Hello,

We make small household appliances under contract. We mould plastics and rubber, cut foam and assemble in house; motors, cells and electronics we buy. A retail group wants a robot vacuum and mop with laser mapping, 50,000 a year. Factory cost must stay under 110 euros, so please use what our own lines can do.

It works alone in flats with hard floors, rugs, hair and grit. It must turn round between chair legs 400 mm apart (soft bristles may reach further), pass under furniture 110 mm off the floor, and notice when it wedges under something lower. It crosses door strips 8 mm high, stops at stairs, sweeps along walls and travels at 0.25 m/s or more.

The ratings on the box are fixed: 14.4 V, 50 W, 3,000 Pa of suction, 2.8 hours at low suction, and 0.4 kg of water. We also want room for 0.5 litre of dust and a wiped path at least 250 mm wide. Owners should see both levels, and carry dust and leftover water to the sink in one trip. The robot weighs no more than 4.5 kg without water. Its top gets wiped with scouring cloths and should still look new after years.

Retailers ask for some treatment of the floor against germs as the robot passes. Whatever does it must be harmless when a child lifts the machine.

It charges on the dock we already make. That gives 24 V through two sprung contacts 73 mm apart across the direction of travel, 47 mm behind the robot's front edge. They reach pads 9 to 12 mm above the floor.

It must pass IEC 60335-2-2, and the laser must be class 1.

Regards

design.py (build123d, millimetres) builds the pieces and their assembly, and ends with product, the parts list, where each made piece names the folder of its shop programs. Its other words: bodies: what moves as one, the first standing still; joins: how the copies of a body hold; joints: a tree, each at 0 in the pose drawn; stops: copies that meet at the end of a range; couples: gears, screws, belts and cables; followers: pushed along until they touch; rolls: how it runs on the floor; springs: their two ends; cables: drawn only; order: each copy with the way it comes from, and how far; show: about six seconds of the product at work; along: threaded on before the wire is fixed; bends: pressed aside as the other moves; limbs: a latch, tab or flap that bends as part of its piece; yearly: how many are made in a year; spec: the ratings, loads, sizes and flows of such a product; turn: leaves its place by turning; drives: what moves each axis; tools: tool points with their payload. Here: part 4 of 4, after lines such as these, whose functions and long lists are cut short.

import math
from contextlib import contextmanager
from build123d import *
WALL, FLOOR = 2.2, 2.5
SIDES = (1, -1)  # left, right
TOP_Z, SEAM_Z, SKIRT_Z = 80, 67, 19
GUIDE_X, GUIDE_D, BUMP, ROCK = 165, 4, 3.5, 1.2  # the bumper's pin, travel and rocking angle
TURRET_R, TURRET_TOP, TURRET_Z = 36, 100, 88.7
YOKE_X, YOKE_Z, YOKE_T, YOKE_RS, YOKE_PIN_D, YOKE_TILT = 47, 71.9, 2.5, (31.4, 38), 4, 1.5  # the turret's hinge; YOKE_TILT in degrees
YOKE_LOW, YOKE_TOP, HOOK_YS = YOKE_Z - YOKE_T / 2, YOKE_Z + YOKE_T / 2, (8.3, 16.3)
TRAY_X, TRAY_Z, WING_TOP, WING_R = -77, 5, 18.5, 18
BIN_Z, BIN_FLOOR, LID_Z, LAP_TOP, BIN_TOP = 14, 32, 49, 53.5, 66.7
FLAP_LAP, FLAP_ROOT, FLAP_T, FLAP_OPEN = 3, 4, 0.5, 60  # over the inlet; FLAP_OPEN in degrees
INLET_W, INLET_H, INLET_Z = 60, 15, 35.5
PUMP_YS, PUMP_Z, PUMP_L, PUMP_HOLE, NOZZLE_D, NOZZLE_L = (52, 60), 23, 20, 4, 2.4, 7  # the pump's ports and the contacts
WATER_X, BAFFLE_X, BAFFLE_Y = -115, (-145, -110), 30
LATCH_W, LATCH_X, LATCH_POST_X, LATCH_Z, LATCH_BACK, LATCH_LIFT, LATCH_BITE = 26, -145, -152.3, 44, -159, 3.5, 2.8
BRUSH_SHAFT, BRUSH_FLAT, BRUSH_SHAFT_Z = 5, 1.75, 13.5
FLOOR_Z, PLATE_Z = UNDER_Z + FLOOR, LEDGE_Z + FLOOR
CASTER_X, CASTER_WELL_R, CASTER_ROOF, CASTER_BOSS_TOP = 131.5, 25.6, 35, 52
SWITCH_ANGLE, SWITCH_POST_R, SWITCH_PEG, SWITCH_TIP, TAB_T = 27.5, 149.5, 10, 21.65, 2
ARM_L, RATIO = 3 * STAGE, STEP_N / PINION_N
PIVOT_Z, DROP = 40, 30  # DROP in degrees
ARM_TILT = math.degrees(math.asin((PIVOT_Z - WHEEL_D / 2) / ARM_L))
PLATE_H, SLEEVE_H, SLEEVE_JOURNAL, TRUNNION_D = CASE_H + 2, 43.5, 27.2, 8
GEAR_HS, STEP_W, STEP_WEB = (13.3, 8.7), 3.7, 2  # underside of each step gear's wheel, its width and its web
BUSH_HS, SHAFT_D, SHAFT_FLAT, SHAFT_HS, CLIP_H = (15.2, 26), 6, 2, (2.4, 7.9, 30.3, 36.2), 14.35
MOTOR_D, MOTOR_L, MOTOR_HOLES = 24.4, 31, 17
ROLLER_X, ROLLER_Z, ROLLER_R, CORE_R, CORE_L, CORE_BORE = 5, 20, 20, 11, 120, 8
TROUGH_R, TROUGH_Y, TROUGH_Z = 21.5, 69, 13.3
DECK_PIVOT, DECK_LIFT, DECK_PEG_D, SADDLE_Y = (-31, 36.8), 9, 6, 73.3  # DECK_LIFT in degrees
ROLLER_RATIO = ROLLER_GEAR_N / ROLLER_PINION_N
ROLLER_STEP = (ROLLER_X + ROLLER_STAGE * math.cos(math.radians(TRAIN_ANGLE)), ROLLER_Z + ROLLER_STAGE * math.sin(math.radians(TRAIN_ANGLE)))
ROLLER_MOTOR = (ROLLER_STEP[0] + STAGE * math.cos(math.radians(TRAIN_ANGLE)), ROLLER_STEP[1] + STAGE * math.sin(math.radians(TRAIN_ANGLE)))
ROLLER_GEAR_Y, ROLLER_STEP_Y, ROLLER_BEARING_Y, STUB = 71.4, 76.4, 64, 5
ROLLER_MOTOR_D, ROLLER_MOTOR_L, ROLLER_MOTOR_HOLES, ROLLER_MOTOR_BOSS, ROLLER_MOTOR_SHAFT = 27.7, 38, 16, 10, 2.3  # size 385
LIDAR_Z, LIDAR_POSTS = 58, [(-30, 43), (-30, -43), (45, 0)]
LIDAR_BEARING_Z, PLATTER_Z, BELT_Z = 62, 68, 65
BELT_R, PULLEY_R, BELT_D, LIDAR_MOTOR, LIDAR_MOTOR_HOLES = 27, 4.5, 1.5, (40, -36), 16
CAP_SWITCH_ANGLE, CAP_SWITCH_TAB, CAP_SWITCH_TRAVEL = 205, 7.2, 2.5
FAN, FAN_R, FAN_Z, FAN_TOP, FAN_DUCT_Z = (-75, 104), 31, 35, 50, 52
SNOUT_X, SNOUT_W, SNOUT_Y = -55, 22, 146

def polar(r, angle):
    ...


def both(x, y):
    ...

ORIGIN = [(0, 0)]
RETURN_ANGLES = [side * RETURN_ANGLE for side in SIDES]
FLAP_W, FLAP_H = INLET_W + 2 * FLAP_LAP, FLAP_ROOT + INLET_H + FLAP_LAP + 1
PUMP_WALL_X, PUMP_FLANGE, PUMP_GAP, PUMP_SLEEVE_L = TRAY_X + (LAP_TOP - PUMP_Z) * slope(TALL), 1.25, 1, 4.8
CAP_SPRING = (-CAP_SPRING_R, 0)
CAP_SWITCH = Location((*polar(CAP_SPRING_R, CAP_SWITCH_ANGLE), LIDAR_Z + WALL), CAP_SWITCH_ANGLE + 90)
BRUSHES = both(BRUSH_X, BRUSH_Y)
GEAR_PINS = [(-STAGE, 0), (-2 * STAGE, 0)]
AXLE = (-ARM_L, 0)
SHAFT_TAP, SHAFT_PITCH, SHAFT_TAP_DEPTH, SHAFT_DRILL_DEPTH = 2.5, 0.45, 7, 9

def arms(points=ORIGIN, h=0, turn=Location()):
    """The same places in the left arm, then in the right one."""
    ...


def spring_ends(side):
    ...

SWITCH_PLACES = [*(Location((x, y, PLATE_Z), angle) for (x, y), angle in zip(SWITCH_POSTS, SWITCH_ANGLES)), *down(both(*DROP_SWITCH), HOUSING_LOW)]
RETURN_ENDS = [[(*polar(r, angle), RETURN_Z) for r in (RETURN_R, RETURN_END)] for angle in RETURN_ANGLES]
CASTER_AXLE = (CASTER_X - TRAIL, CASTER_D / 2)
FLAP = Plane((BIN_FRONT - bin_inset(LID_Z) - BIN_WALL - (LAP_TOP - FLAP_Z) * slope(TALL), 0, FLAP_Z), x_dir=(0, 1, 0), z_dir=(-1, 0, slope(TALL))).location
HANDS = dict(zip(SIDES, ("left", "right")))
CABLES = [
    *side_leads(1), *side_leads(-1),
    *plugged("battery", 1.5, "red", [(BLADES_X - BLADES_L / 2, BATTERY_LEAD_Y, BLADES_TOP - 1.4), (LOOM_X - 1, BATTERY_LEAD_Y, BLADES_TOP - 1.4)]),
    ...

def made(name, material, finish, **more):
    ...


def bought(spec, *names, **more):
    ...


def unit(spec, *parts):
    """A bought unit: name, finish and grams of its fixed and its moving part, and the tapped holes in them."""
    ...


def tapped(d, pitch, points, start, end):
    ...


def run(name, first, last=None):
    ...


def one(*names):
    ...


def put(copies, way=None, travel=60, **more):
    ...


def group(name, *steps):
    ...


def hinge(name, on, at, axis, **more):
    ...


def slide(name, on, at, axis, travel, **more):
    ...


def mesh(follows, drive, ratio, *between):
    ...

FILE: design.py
def drive(joint, by, rated, peak, rpm):
    return {"joint": joint, "by": by, "rated": rated, "peak": peak, "speed": 6 * rpm, "brake": False}


UP, DOWN, FORE, AFT, LEFT, RIGHT = (0, 0, 1), (0, 0, -1), (1, 0, 0), (-1, 0, 0), (0, 1, 0), (0, -1, 0)
WHITE, BLACK, GREY, NATURAL, SMOKED = "#f1f1f6 plastic", "#1d1d20 plastic", "#55585e plastic", "#ece8dc plastic", "#191922 plastic"
ARMS = [(n, side, hand, hand.capitalize()) for n, (side, hand) in enumerate(HANDS.items(), 1)]
CONTAINER = [*one("Tank", "Tank bottom", "Drip strip", "Strainer", "Pump cover", "Bin lid", "Lid seal", "HEPA filter", "Filter seal", "Inlet flap", "Fill plug", "Pump", "Pump seal", "Latch spring", "Latch washer", "Latch screw", "Mop cloth"), *run("Tank contact", 1, 2), *run("Hook tape", 1, 3), *run("Loop tape", 1, 3)]
PLUNGERS = ["left bump plunger", "right bump plunger", "left drop plunger", "right drop plunger"]


def arm_point(n, point, h):
    return tuple(arms([point], h)[n - 1].position)


def arm_steps(n, side, hand, Hand):
    out, back = (0, side, 0), (0, -side, 0)
    first, second = 2 * n - 1, 2 * n
    along = polar(-1, ARM_TILT)
    return group(
        f"{hand} module", put(f"Gear plate-{n}"), put(f"Bush-{first}", back), put(f"Bush-{second}", out), put(run("Gear pin", first, second), back),
        put([f"Wheel motor-{n}", f"Wheel motor rotor-{n}"], out), put(run("Wheel motor screw", first, second), back), put(f"Pinion-{n}", back),
        put(f"Wheel shaft-{n}", out), put(f"Shaft clip-{n}", (along[0], 0, along[1]), 30), put(f"Step gear-{first}", back), put(f"Step gear-{second}", back), put(f"Wheel gear-{n}", back),
        put(f"{Hand} gear case-1", back), put(run("Case screw", 4 * n - 3, 4 * n), out), put(f"@{hand} wheel", out), put(f"Wheel screw-{n}", out))


product = {
    "name": "Robot vacuum and mop with lidar",
    "yearly": 50000,
    "pieces": {
        **made("Chassis", "PC-ABS V0", BLACK), **made("Top shell", "PC-ABS", WHITE), **made("Turret cap", "PC-ABS", WHITE), **made("Left panel", "PC-ABS", WHITE), **made("Right panel", "PC-ABS", WHITE),
        **made("Bumper", "PC-ABS", WHITE), **made("Front window", "PC", "#2b2a35 plastic"), **made("Side window", "PC", SMOKED), **made("Bumper strip", "ABS", "#26252d plastic"),
        **made("Bumper spring", "stainless steel 304", "stainless steel"), **made("Turret yoke", "PC-ABS", BLACK), **made("Turret spring", "stainless steel 304", "stainless steel"),
        **made("Left wheel housing", "PA6-GF30", GREY), **made("Right wheel housing", "PA6-GF30", GREY), **made("Wheel spring", "spring steel", "zinc steel"),
        **made("Left gear case", "PA6-GF30", BLACK), **made("Right gear case", "PA6-GF30", BLACK), **made("Gear plate", "PA6-GF30", BLACK),
        **made("Pinion", "PA6", NATURAL), **made("Step gear", "acetal (POM)", WHITE), **made("Wheel gear", "PA6", NATURAL),
        **made("Wheel shaft", "stainless steel 303", "stainless steel", threads=tapped(SHAFT_TAP, SHAFT_PITCH, ORIGIN, SHAFT_HS[3], SHAFT_HS[3] - SHAFT_TAP_DEPTH)),
        **made("Wheel", "ABS", GREY), **made("Tyre", "TPE", "black rubber"),
        **made("Caster fork", "PA6-GF30", BLACK), **made("Caster wheel", "acetal (POM)", WHITE), **made("Caster stem", "stainless steel 304", "stainless steel"), **made("Caster pin", "stainless steel 304", "stainless steel"),
        **made("Roller deck", "PA6-GF30", GREY), **made("Drive plate", "PA6-GF30", BLACK), **made("Drive cover", "PA6-GF30", BLACK), **made("Idle plate", "PA6-GF30", BLACK),
        **made("Roller pinion", "PA6", NATURAL), **made("Roller step gear", "acetal (POM)", WHITE), **made("Roller gear", "PA6", NATURAL), **made("Roller core", "ABS", GREY), **made("Roller blade", "TPE", "#e2572b rubber"),
        **made("Drive cap", "acetal (POM)", GREY), **made("Idle cap", "acetal (POM)", GREY), **made("Bearing holder", "acetal (POM)", GREY), **made("Roller guard", "ABS", GREY),
        **made("Squeegee", "TPE", "grey rubber"), **made("Duct boot", "silicone", "black rubber"), **made("Brush hub", "TPE", "black rubber"), **made("Brush core", "PA6-GF30", BLACK),
        **made("Lidar base", "ABS", BLACK), **made("Lidar rotor", "ABS", BLACK), **made("Lidar hood", "ABS", "#dcdce8 plastic"), **made("Lidar pulley", "acetal (POM)", WHITE),
        **made("Fan duct", "ABS", BLACK), **made("Fan gasket", "foam", "black foam"), **made("Port gasket", "foam", "black foam"), **made("Exhaust filter", "foam", "grey foam"),
        **made("Tank", "PC", "clear"), **made("Tank bottom", "PC", "clear"), **made("Drip strip", "PC", "clear"), **made("Pump cover", "PC", "clear"), **made("Bin lid", "PC", "clear"), **made("Fill plug", "silicone", "grey rubber"),
        **made("Lid seal", "foam", "grey foam"), **made("Filter seal", "foam", "grey foam"), **made("Inlet flap", "rubber EPDM", "black rubber"), **made("Pump seal", "silicone", "grey rubber"),
        **made("Tank contact", "brass C260", "nickel"), **made("Latch", "acetal (POM)", WHITE), **made("Latch spring", "stainless steel 304", "stainless steel"),
        **made("Mop cloth", "fabric", "#a9c4dc fabric"), **made("Battery pad", "foam", "black foam"), **made("Battery hatch", "PC-ABS V0", BLACK), **made("Charge contact", "brass C260", "nickel"),
        **made("Main board", "FR4", "green"), **made("Key board", "FR4", "green"), **made("UV board", "FR4", "white"),
        **bought("toughened glass 313 x 3, white on the back", "Top glass", finish="#e9effc paint", material="glass", grams=537),
        **bought("TAPPING 2.9x9.5", "Shell screw", "Panel screw", "Housing screw", "Lidar screw", "Duct screw", "Hatch screw", "Sensor screw"),
        **bought("TAPPING 2.2x9.5", "Turret screw", "Strip screw", "Case screw", "Deck screw", "Cover screw", "Hood screw", "Latch screw"),
        **bought("TAPPING 2.2x6.5", "Turret switch screw", "Switch screw", "Range finder screw", "Contact screw", "Spring pins screw", "Cliff screw", "UV screw", "Board screw"),
        # every machine screw carries a locking patch
        **bought("ISO7045 M3x5", "Wheel motor screw"), **bought("ISO7045 M3x6", "Gearmotor screw"), **bought("ISO7045 M2.5x8", "Wheel screw"), **bought("ISO7045 M2.5x6", "Brush screw"),
        **bought("ISO7045 M2.5x5", "Roller motor screw"), **bought("ISO7045 M2x5", "Lidar motor screw"), **bought("ISO7089 M3", "Latch washer"), **bought("DIN6799 5", "Shaft clip"), **bought("DIN6799 4", "Caster clip"),
        **bought("ISO2338 3x22", "Gear pin"), **bought("ISO2338 3x14", "Roller gear pin"),
        **bought("PTFE thrust washer 5.1 x 8 x 0.5", "Thrust washer", finish=WHITE, material="PTFE", grams=0.1),
        **bought("BEARING 6803", "Lidar bearing inner", "Lidar bearing outer"), **bought("BEARING 6800", "Drive bearing inner", "Drive bearing outer"), **bought("BEARING 685", "Idle bearing inner", "Idle bearing outer"),
        **bought("sintered bronze bush 6 x 9 x 4, ISO 2795", "Bush", finish="bronze", material="sintered bronze", grams=1),
        **bought("SWITCH rocker", "Power switch"),
        **unit("DC motor 370, 14.4 V 3 W 4800 rpm, with knurled shaft and Hall encoder", ("Wheel motor", "zinc steel", 60, tapped(3, 0.5, both(0, MOTOR_HOLES / 2), 0, -4.5)), ("Wheel motor rotor", "steel", 1)),
        **unit("DC motor 385, 14.4 V 10 W 8500 rpm, with knurled shaft", ("Roller motor", "zinc steel", 77, tapped(2.5, 0.45, both(0, ROLLER_MOTOR_HOLES / 2), 0, -4.5)), ("Roller motor rotor", "steel", 1.2)),
        **unit("DC motor 300, 5 V 0.5 W 1800 rpm, with knurled shaft", ("Lidar motor", "zinc steel", 21, tapped(2, 0.4, both(0, LIDAR_MOTOR_HOLES / 2), 0, -4.5)), ("Lidar motor rotor", "steel", 0.5)),
        **unit("DC gear motor 25 mm, 14.4 V 1.5 W, 50:1, 160 rpm", ("Brush gearmotor", "zinc steel", 70, tapped(3, 0.5, [(s * MOTOR_HOLES / 2, 0) for s in SIDES], 0, 5)),
               ("Brush gearmotor shaft", "steel", 4, tapped(2.5, 0.45, ORIGIN, BRUSH_SHAFT_Z, BRUSH_SHAFT_Z + 6))),
        **unit("brushless fan motor with impeller and scroll, 14.4 V 30 W 3000 Pa, with its driver and speed output", ("Blower", BLACK, 105), ("Impeller", GREY, 25)),
        **unit("detector switch with sprung plunger, 3.5 mm travel, 30 V 0.1 A", ("Switch", BLACK, 1.2), ("Switch plunger", "red plastic", 0.1)),
        **unit("upright detector switch with sprung plunger, 2.5 mm travel, 30 V 0.1 A", ("Turret switch", BLACK, 0.6), ("Turret plunger", "red plastic", 0.1)),
        **unit("rotary link, 5 V 1.5 W by coils, data by infrared", ("Link stator", "copper", 2), ("Link rotor", "copper", 4)),
        **unit("hook-and-loop tape 20 mm, self-adhesive hooks", ("Hook tape", "white fabric", 0.8), ("Loop tape", "white fabric", 0.6)),
        **bought("laser triangulation range finder module, 5 V 1 W, class 1", "Range finder", finish="#0c0c10 plastic", grams=22),
        **bought("slotted optical sensor 3.3 V", "Interrupter", finish=BLACK, grams=0.5),
        **bought("round belt 62 x 1.5", "Lidar belt", finish="black rubber", material="rubber NBR", grams=0.5),
        **bought("anti-vibration grommet 10.6 x 11", "Grommet", finish="black rubber", material="rubber EPDM", grams=0.6),
        **bought("nylon strip brush 120 mm, T foot", "Bristle strip", finish=BLACK, material="PA6", grams=3),
        **bought("nylon bristle tuft 3.6 x 72", "Bristle tuft", finish="#141414 plastic", material="PA6", grams=0.7),
        **bought("pleated HEPA filter 100 x 32.5 x 12 in a frame", "HEPA filter", finish="white paper", grams=12),
        **bought("nylon filter gauze 8.4 x 6, 0.15 mesh", "Strainer", finish=WHITE, material="PA6", grams=0.1),
        **bought("micro diaphragm pump 5 V 0.5 W with check valves", "Pump", finish=GREY, grams=9),
        **bought("Li-ion battery pack 14.4 V 5200 mAh, 4S2P 18650, with protection board, fuse, thermistor, key slot and pull tab", "Battery", finish="#2f9e4f plastic", grams=400),
        **bought("battery connector with sprung blades, 5 poles, 2.5 pitch, 4 A each", "Battery connector", finish=BLACK, grams=1.5),
        **bought("spring pin connector, 2 poles, 2 A", "Spring pins", finish=BLACK, grams=1.5),
        **bought("infrared cliff sensor 3.3 V", "Cliff sensor", finish=SMOKED, grams=3),
        **bought("infrared proximity sensor and receiver 3.3 V", "Infrared sensor", finish=SMOKED, grams=3),
        **bought("quartz glass disc 10 x 1", "Quartz window", finish="clear", material="glass", grams=0.2),
    },
    "bodies": {
        "frame": one("Chassis"),
        "bumper": one("Bumper", "Front window", "Side window", "Bumper strip") + run("Strip screw", 1, 6),
        **{name: [f"Switch plunger-{n}"] for n, name in enumerate(PLUNGERS, 1)},
        "turret": one("Turret cap", "Turret yoke") + run("Turret screw", 1, 3),
        "turret plunger": one("Turret plunger"),
        **{name: copies for n, side, hand, Hand in ARMS for name, copies in {
            f"{hand} arm": [f"{Hand} gear case-1", f"Gear plate-{n}", f"Wheel motor-{n}", *run("Case screw", 4 * n - 3, 4 * n), *(copy for name in ("Wheel motor screw", "Gear pin", "Bush") for copy in run(name, 2 * n - 1, 2 * n))],
            f"{hand} wheel": [f"{name}-{n}" for name in ("Wheel", "Tyre", "Wheel shaft", "Wheel gear", "Shaft clip", "Wheel screw")],
            f"{hand} second gear": [f"Step gear-{2 * n}"],
            f"{hand} first gear": [f"Step gear-{2 * n - 1}"],
            f"{hand} rotor": [f"Wheel motor rotor-{n}", f"Pinion-{n}"],
            f"{hand} brush": [f"Brush hub-{n}", f"Brush core-{n}", f"Brush gearmotor shaft-{n}", f"Brush screw-{n}", *run("Bristle tuft", 3 * n - 2, 3 * n)],
        }.items()},
        "caster": one("Caster fork", "Caster stem", "Thrust washer", "Caster clip", "Caster pin"),
        "caster wheel": one("Caster wheel"),
        "deck": one("Roller deck", "Drive plate", "Drive cover", "Idle plate", "Roller motor", "Roller gear pin", "Drive bearing outer", "Idle bearing outer", "Bearing holder", "Roller guard", "Squeegee")
        + run("Deck screw", 1, 6) + run("Cover screw", 1, 3) + run("Roller motor screw", 1, 2),
        "roller": one("Roller core", "Drive cap", "Idle cap", "Roller gear", "Drive bearing inner", "Idle bearing inner") + run("Roller blade", 1, 2) + run("Bristle strip", 1, 2),
        "roller step gear": one("Roller step gear"),
        "roller rotor": one("Roller motor rotor", "Roller pinion"),
        "lidar head": one("Lidar rotor", "Lidar hood", "Range finder", "Link rotor", "Lidar bearing inner") + run("Hood screw", 1, 3) + run("Range finder screw", 1, 2),
        "lidar pulley": one("Lidar pulley", "Lidar motor rotor"),
        "impeller": one("Impeller"),
        "container": CONTAINER,
        "latch": one("Latch"),
    },
    "joins": [
        *([*one(a, b), how] for a, b, how in (
            ("Top glass", "Top shell", "glue"),  # the top glass lies on a bead of elastic MS polymer, 0.8 thick in its bed
            ("Key board", "Top glass", "glue"), ("Front window", "Bumper", "glue"), ("Side window", "Bumper", "glue"),
            ("Caster stem", "Caster fork", "press"), ("Caster pin", "Caster fork", "press"), ("Battery pad", "Chassis", "glue"), ("Roller pinion", "Roller motor rotor", "press"),
            ("Power switch", "Chassis", "press"), ("Battery connector", "Chassis", "press"), ("Interrupter", "Lidar base", "press"),  # these three snap in with sprung wings of their own
            ("Drive bearing outer", "Drive plate", "glue"), ("Drive bearing inner", "Roller gear", "press"), ("Roller gear pin", "Drive plate", "press"), ("Roller gear pin", "Drive cover", "press"),
            ("Idle bearing outer", "Bearing holder", "press"), ("Idle bearing inner", "Idle cap", "press"), ("Drive cap", "Roller core", "press"), ("Idle cap", "Roller core", "press"),
            ("Roller guard", "Roller deck", "snap"), ("Squeegee", "Roller guard", "snap"), ("Duct boot", "Chassis", "press"),  # the boot is buttoned into its window and stretched over the deck's spigot
            ("Lidar bearing outer", "Lidar base", "glue"), ("Lidar bearing inner", "Lidar rotor", "glue"), ("Link stator", "Lidar base", "glue"), ("Link rotor", "Lidar rotor", "glue"),
            ("Lidar pulley", "Lidar motor rotor", "press"),
            ("Fan gasket", "Blower", "glue"), ("Port gasket", "Fan duct", "glue"), ("Exhaust filter", "Blower", "glue"),
            ("Lid seal", "Bin lid", "glue"), ("Filter seal", "HEPA filter", "glue"), ("Inlet flap", "Tank", "glue"), ("Pump seal", "Tank", "press"), ("Pump seal", "Tank bottom", "press"),
            ("Pump cover", "Tank", "glue"), ("Strainer", "Tank bottom", "glue"), ("Drip strip", "Tank bottom", "weld"),
            ("Tank bottom", "Tank", "weld"), ("Bin lid", "Tank", "snap"), ("Fill plug", "Tank", "press"), ("Pump", "Tank", "glue"))),  # the welds are ultrasonic, and drawn as they are after their ridges have melted
        *(join for n, *_ in ARMS for join in (
            [f"Pinion-{n}", f"Wheel motor rotor-{n}", "press"], [f"Tank contact-{n}", "Tank-1", "glue"],
            [f"Tyre-{n}", f"Wheel-{n}", "overmould"], [f"Brush core-{n}", f"Brush hub-{n}", "overmould"], [f"Grommet-{n}", "Blower-1", "press"],  # a grommet is buttoned into its eye
            *([copy, f"Gear plate-{n}", "press"] for name in ("Bush", "Gear pin") for copy in run(name, 2 * n - 1, 2 * n)),
            *([copy, f"Brush hub-{n}", "overmould"] for copy in run("Bristle tuft", 3 * n - 2, 3 * n)))),
        *([copy, "Tank bottom-1", "glue"] for copy in run("Hook tape", 1, 3)),
        *([copy, "Mop cloth-1", "sew"] for copy in run("Loop tape", 1, 3)),
        *([copy, "Chassis-1", "glue"] for copy in run("Quartz window", 1, 4)),
    ],
    "joints": [
        *(joint for n, side, hand, Hand in ARMS for joint in (
            hinge(f"{hand} arm", "frame", arm_point(n, (0, 0), PLATE_H), RIGHT, range=[0, DROP], lifted=True),
            hinge(f"{hand} wheel", f"{hand} arm", arm_point(n, AXLE, PLATE_H), LEFT),
            hinge(f"{hand} second gear", f"{hand} arm", arm_point(n, GEAR_PINS[1], GEAR_HS[1]), LEFT),
            hinge(f"{hand} first gear", f"{hand} arm", arm_point(n, GEAR_PINS[0], GEAR_HS[0]), LEFT),
            hinge(f"{hand} rotor", f"{hand} arm", arm_point(n, (0, 0), PLATE_H), LEFT),
            hinge(f"{hand} brush", "frame", (*BRUSHES[n - 1], PLATE_Z), (0, 0, -side)))),
        hinge("caster", "frame", (CASTER_X, 0, CASTER_ROOF), UP),
        hinge("caster wheel", "caster", (CASTER_AXLE[0], 0, CASTER_AXLE[1]), LEFT),
        hinge("deck", "frame", (DECK_PIVOT[0], 0, DECK_PIVOT[1]), RIGHT, range=[0, DECK_LIFT], holds_by="load"),  # it hangs on its stop over a hard floor, and rides up on rugs and sills
        hinge("roller", "deck", (ROLLER_X, 0, ROLLER_Z), LEFT),
        hinge("roller step gear", "deck", (ROLLER_STEP[0], ROLLER_STEP_Y, ROLLER_STEP[1]), LEFT),
        hinge("roller rotor", "deck", (ROLLER_MOTOR[0], TROUGH_Y, ROLLER_MOTOR[1]), LEFT),
        hinge("lidar head", "frame", (0, 0, LIDAR_BEARING_Z), UP),
        hinge("lidar pulley", "frame", (*LIDAR_MOTOR, LIDAR_Z), UP),
        hinge("impeller", "frame", (*FAN, FAN_Z), UP),
        {"name": "bumper", "type": "turn-slide", "on": "frame", "moves": "bumper", "at": [GUIDE_X, 0, SKIRT_Z + 1], "axis": list(AFT), "about": list(UP), "range": {"slide": [0, BUMP], "turn": [-ROCK, ROCK]}},
        *(slide(name, "frame", (place * Pos(SWITCH_TIP - 8, 0, 4)).position, -Plane(place).x_dir, BUMP) for name, place in zip(PLUNGERS, SWITCH_PLACES)),
        hinge("turret", "frame", (YOKE_X, 0, YOKE_Z), RIGHT, range=[0, YOKE_TILT]),
        slide("turret plunger", "frame", (CAP_SWITCH * Pos(0, 0, 5)).position, DOWN, CAP_SWITCH_TRAVEL),
        slide("container", "frame", (TRAY_X, 0, BIN_Z), AFT, 140, comes_out=True, after={"latch": LATCH_LIFT}),
        slide("latch", "container", (LATCH_POST_X, 0, LATCH_Z), DOWN, LATCH_LIFT),
    ],
    "stops": [
        *({"joint": f"{hand} arm", "at": end, "between": one(f"{Hand} gear case", f"{Hand} wheel housing")} for n, side, hand, Hand in ARMS for end in (0, DROP)),
        {"joint": "deck", "at": 0, "between": one("Idle plate", "Chassis")}, {"joint": "deck", "at": DECK_LIFT, "between": one("Idle plate", "Right wheel housing")},
        {"joint": "bumper.slide", "at": 0, "between": one("Bumper strip", "Chassis")}, {"joint": "bumper.slide", "at": BUMP, "between": one("Bumper", "Chassis")},  # its rocking ends on the lugs at ROCK_STOP_ANGLE
        {"joint": "turret", "at": 0, "between": one("Turret yoke", "Top shell")}, {"joint": "turret", "at": YOKE_TILT, "between": one("Turret yoke", "Lidar base")},
        {"joint": "latch", "at": 0, "between": one("Latch", "Latch washer")}, {"joint": "latch", "at": LATCH_LIFT, "between": one("Latch", "Tank")},
        {"joint": "container", "at": 0, "between": one("Tank", "Chassis")},
    ],
    "couples": [
        *(couple for n, side, hand, Hand in ARMS for couple in (
            mesh(f"{hand} second gear", f"{hand} wheel", -RATIO, f"Step gear-{2 * n}", f"Wheel gear-{n}"),
            mesh(f"{hand} first gear", f"{hand} second gear", -RATIO, f"Step gear-{2 * n - 1}", f"Step gear-{2 * n}"),
            mesh(f"{hand} rotor", f"{hand} first gear", -RATIO, f"Pinion-{n}", f"Step gear-{2 * n - 1}"))),
        mesh("roller step gear", "roller", -ROLLER_RATIO, *one("Roller step gear", "Roller gear")),
        mesh("roller rotor", "roller step gear", -RATIO, *one("Roller pinion", "Roller step gear")),
        {"follows": "lidar pulley", "drive": "lidar head", "between": one("Lidar pulley", "Lidar rotor"), "belt": "Lidar belt-1"},
    ],
    "followers": [
        *({"joint": name, "between": [f"Switch plunger-{n}", by], "toward": -1} for n, (name, by) in enumerate(zip(PLUNGERS, one("Bumper", "Bumper", "Left gear case", "Right gear case")), 1)),
        {"joint": "turret plunger", "between": one("Turret plunger", "Turret yoke"), "toward": -1},
    ],
    "limbs": [{"name": "inlet flap", "of": "Inlet flap-1", "box": [[-FLAP_W, FLAP_ROOT, -1], [FLAP_W, FLAP_H + 1, 1]], "at": list((FLAP * Pos(0, FLAP_ROOT, FLAP_T)).position), "axis": list(LEFT), "range": [0, FLAP_OPEN]}],
    "bends": [one("Duct boot", "Tank"), one("Duct boot", "Roller deck")],
    "springs": [
        *({"copy": f"Wheel spring-{n}", "from": [f"{hand} arm", list(spring_ends(side)[0])], "to": ["frame", list(spring_ends(side)[1])]} for n, side, hand, Hand in ARMS),
        *({"copy": f"Bumper spring-{n}", "from": ["frame", list(start)], "to": ["bumper", list(end)]} for n, (start, end) in enumerate(RETURN_ENDS, 1)),
        {"copy": "Turret spring-1", "from": ["frame", [*CAP_SPRING, LIDAR_Z + WALL]], "to": ["turret", [*CAP_SPRING, YOKE_LOW]]},
        {"copy": "Latch spring-1", "from": ["container", [LATCH_POST_X, 0, BIN_FLOOR]], "to": ["latch", [LATCH_POST_X, 0, LATCH_Z]]},
    ],
    "rolls": {"along": list(FORE), "wheels": [["left wheel", "Tyre-1"], ["right wheel", "Tyre-2"], ["caster wheel", "Caster wheel-1"]]},
    "drives": [
        *(drive(f"{hand} wheel", [f"Wheel motor-{n}", f"Wheel motor rotor-{n}"], 0.18, 0.55, 85) for n, side, hand, Hand in ARMS),
        *(drive(f"{hand} brush", [f"Brush gearmotor-{n}", f"Brush gearmotor shaft-{n}"], 0.04, 0.12, 160) for n, side, hand, Hand in ARMS),
        drive("roller", one("Roller motor", "Roller motor rotor"), 0.055, 0.2, 1300),
        drive("lidar head", one("Lidar motor", "Lidar motor rotor"), 0.004, 0.01, 300),
        drive("impeller", one("Blower", "Impeller"), 0.011, 0.015, 19000),
    ],
    "tools": [{"on": "Tank-1", "at": [WATER_X, 0, BIN_Z], "payload_kg": 0.4}],
    # Rails. Pack 14.4 V, 3.5 A in use, through the rocker switch (which stops every drive) and a 6 A fuse: wheel motors (a DRV8871 bridge each, which limits at 0.7 A), roller motor (2 A)
    # and side gearmotors (0.4 A) on low-side MOSFETs with shunts, blower (2.1 A, 2.8 at peak, behind a 3 A fuse; own driver, PWM and speed leads), UV board (0.05 A, through the wheel-drop interlock).
    # 5 V 1.2 A from a step-down converter, which the pack or the dock feeds: lidar link and motor, pump (through the spring pins), beeper. 3.3 V 0.6 A from a regulator: controller, gyroscope,
    # mapping computer with its radio, encoders, interrupter, key board, four cliff sensors, five infrared sensors, five detector switches.
    # The two floor contacts bring 24 V to a charger chip that runs by itself: 16.8 V, 1.3 A.
    # Each has its cores to a keyed socket in SOCKETS, where the lidar's link and interrupter share one; the lidar's head is fed across the rotary link.
    # The plugs' housings aren't drawn: a lead ends on top of its socket
    "cables": CABLES,
    "order": [
        put("Chassis-1"),
        group("caster", put("Caster fork-1"), put("Caster stem-1", DOWN), put("Caster wheel-1", DOWN), put("Caster pin-1", LEFT), put("Thrust washer-1", UP)), put("@caster", DOWN), put("Caster clip-1", AFT, 14),
        put(one("Power switch", "Battery connector"), DOWN), put(run("Quartz window", 1, 4), UP, 80), put("UV board-1", UP, 80), put(run("UV screw", 1, 2), UP, 80),
        put(run("Charge contact", 1, 2), UP, 80), put(run("Contact screw", 1, 2), UP, 80), put(run("Cliff sensor", 1, 4), UP, 80), put(run("Cliff screw", 1, 4), UP, 80),
        put("Spring pins-1", path=[[4, 0, 0], [0, 0, 70]]), put("Spring pins screw-1", UP, 80),
        *(put([f"Switch-{n}", f"Switch plunger-{n}"], UP, 80) for n in (1, 2)), put(run("Switch screw", 1, 2), UP, 80),
        put(run("Infrared sensor", 1, 5), UP), put(run("Sensor screw", 1, 5), UP),
        *(put([f"Brush gearmotor-{n}", f"Brush gearmotor shaft-{n}"], UP, 80) for n in (1, 2)), put(run("Gearmotor screw", 1, 4), DOWN),
        group("roller drive", put("Drive plate-1"), put(one("Drive bearing inner", "Drive bearing outer"), RIGHT), put(one("Roller motor", "Roller motor rotor"), RIGHT), put(run("Roller motor screw", 1, 2), LEFT),
              put("Roller pinion-1", LEFT), put("Roller gear-1", LEFT), put("Roller gear pin-1", LEFT), put("Roller step gear-1", LEFT), put("Drive cover-1", LEFT), put(run("Cover screw", 1, 3), RIGHT)),
        group("deck", put("Roller deck-1"), put("@roller drive", LEFT, 70), put(run("Deck screw", 1, 3), LEFT), put("Idle plate-1", RIGHT), put(run("Deck screw", 4, 6), RIGHT)),
        put("@deck", UP, 90), put("Duct boot-1", AFT, 150),
        *(step for n, side, hand, Hand in ARMS for step in (
            group(f"{hand} wheel", put(f"Wheel-{n}"), put(f"Tyre-{n}", in_place="poured")),  # the tyre is injected round its wheel
            arm_steps(n, side, hand, Hand), put(f"@{hand} module", UP, 90), put(f"{Hand} wheel housing-1", UP), put(run("Housing screw", 3 * n - 2, 3 * n), UP),
            put([f"Switch-{n + 2}", f"Switch plunger-{n + 2}"], UP), put(f"Switch screw-{n + 2}", UP), put(f"Wheel spring-{n}", UP))),  # a spring is stretched and hooked over its pegs from the side
        group("blower", put(one("Blower", "Impeller")), put(run("Grommet", 1, 2), DOWN, 30), put("Fan gasket-1", UP), put("Exhaust filter-1", LEFT)), put("@blower", UP),
        group("fan duct", put("Fan duct-1"), put("Port gasket-1", AFT)), put("@fan duct", UP), put(run("Duct screw", 1, 2), UP),
        group("lidar", put("Lidar base-1"), put("Link stator-1", UP), put(one("Lidar bearing inner", "Lidar bearing outer"), UP), put("Interrupter-1", UP), put(one("Lidar motor", "Lidar motor rotor"), DOWN),
              put(run("Lidar motor screw", 1, 2), UP), put("Lidar pulley-1", UP), put("Lidar rotor-1", UP), put("Link rotor-1", UP), put("Range finder-1", UP), put(run("Range finder screw", 1, 2), UP),
              put("Lidar hood-1", UP), put(run("Hood screw", 1, 3), UP), put("Lidar belt-1", in_place="wound"),  # the belt is stretched over both grooves
              put(one("Turret switch", "Turret plunger"), UP), put("Turret switch screw-1", UP), put("Turret spring-1", UP)),
        put("@lidar", UP), put(run("Lidar screw", 1, 3), UP), put("Main board-1", UP), put(run("Board screw", 1, 4), UP),
        put("Battery pad-1", DOWN), put("Battery-1", DOWN), put("Battery hatch-1", DOWN), put(run("Hatch screw", 1, 2), DOWN),
        put(one("Left panel", "Right panel"), DOWN, 70), put(run("Panel screw", 1, 4), DOWN),
        group("mop", put("Mop cloth-1"), put(run("Loop tape", 1, 3), UP)), group("filter", put("HEPA filter-1"), put("Filter seal-1", RIGHT)), group("lid", put("Bin lid-1"), put("Lid seal-1", DOWN)),
        group("tank bottom", put("Tank bottom-1"), put("Drip strip-1", DOWN), put("Strainer-1", AFT, 20)),
        group("container", put("Tank-1"), put(run("Tank contact", 1, 2), FORE), put("@tank bottom", DOWN), put("Pump seal-1", path=[[PUMP_SLEEVE_L + 0.5, 0, 0], [0, 0, 60]]),
              put("Pump-1", path=[[NOZZLE_L + 0.2, 0, 0], [0, 0, 60]]), put("Pump cover-1", UP), put("Inlet flap-1", UP), put(run("Hook tape", 1, 3), DOWN), put("@mop", DOWN),
              put("Latch spring-1", UP), put("Latch-1", UP), put("Latch washer-1", UP), put("Latch screw-1", UP), put("Fill plug-1", UP), put("@filter", UP), put("@lid", UP)),
        put("@container", AFT, 150),
        group("top", put("Top shell-1"), put("Turret yoke-1", path=[[YOKE_PIN_D + 0.3, 0, 0], [0, 0, -50]]), put("Turret cap-1", UP), put(run("Turret screw", 1, 3), DOWN), put("Top glass-1", UP), put("Key board-1", DOWN)), put("@top", UP, 70), put(run("Shell screw", 1, 5), DOWN, 80),
        put("Shell screw-6", DOWN, 80, aside={**{copy: [-120, 0, 0] for copy in CONTAINER}, "Latch-1": [-120, 0, -LATCH_LIFT]}),  # the container is drawn back for this one
        group("bumper", put("Bumper-1"), put("Front window-1", AFT, 190), put("Side window-1", LEFT, 30)),
        *(put(f"Bumper spring-{n}", (*polar(1, angle), 0), 30) for n, angle in enumerate(RETURN_ANGLES, 1)), put("@bumper", FORE, 190), put("Bumper strip-1", DOWN), put(run("Strip screw", 1, 6), DOWN),
        group("roller", put("Roller core-1"), put(run("Roller blade", 1, 2) + run("Bristle strip", 1, 2), LEFT, 130), put("Drive cap-1", LEFT), put("Idle cap-1", RIGHT),
              put(one("Idle bearing inner", "Idle bearing outer"), RIGHT), put("Bearing holder-1", RIGHT)),
        put("@roller", path=[[0, -4.9, 0], [0, 0, -60]]),
        group("guard", put("Roller guard-1"), put("Squeegee-1", UP)), put("@guard", DOWN),
        *(step for n, side, hand, Hand in ARMS for step in (
            group(f"{hand} brush", put([f"Brush core-{n}", *run("Bristle tuft", 3 * n - 2, 3 * n)]), put(f"Brush hub-{n}", in_place="poured")), put(f"@{hand} brush", DOWN), put(f"Brush screw-{n}", DOWN))),  # the hub is injected round its core and tufts
    ],
    "show": [
        {"move": {"lidar head": 540, "impeller": 1440}, "seconds": 1, "steady": True},
        {"move": {"roll": 250, "lidar head": 1800, "impeller": 5040, "roller": 2160, "left brush": 720, "right brush": 720}, "seconds": 2.5, "steady": True},
        {"move": {"bumper.slide": BUMP, "deck": DECK_LIFT, "turret": YOKE_TILT, "lidar head": 2070}, "seconds": 0.5},
        {"move": {"bumper.slide": 0, "deck": 0, "turret": 0, "lidar head": 2340}, "seconds": 0.5},
        {"move": {"roll": 100, "lidar head": 3240, "impeller": 7200, "roller": 3600, "left brush": 1080, "right brush": 1080}, "seconds": 1.5, "steady": True},
    ],
    "spec": {"size": [None, None, TURRET_TOP], "grams": 3800, "volts": 14.4, "watts": 50, "run_hours": 2.8,
             "flows": [{"of": "air", "bar": 0.03, "in": [ROLLER_X - 21, 0, INLET_Z - 2], "out": [SNOUT_X, SNOUT_Y - 3, (FAN_Z + FAN_TOP) / 2], "open": {"inlet flap": FLAP_OPEN}, "shut": {"inlet flap": 0}, "bore": 6}]},
}
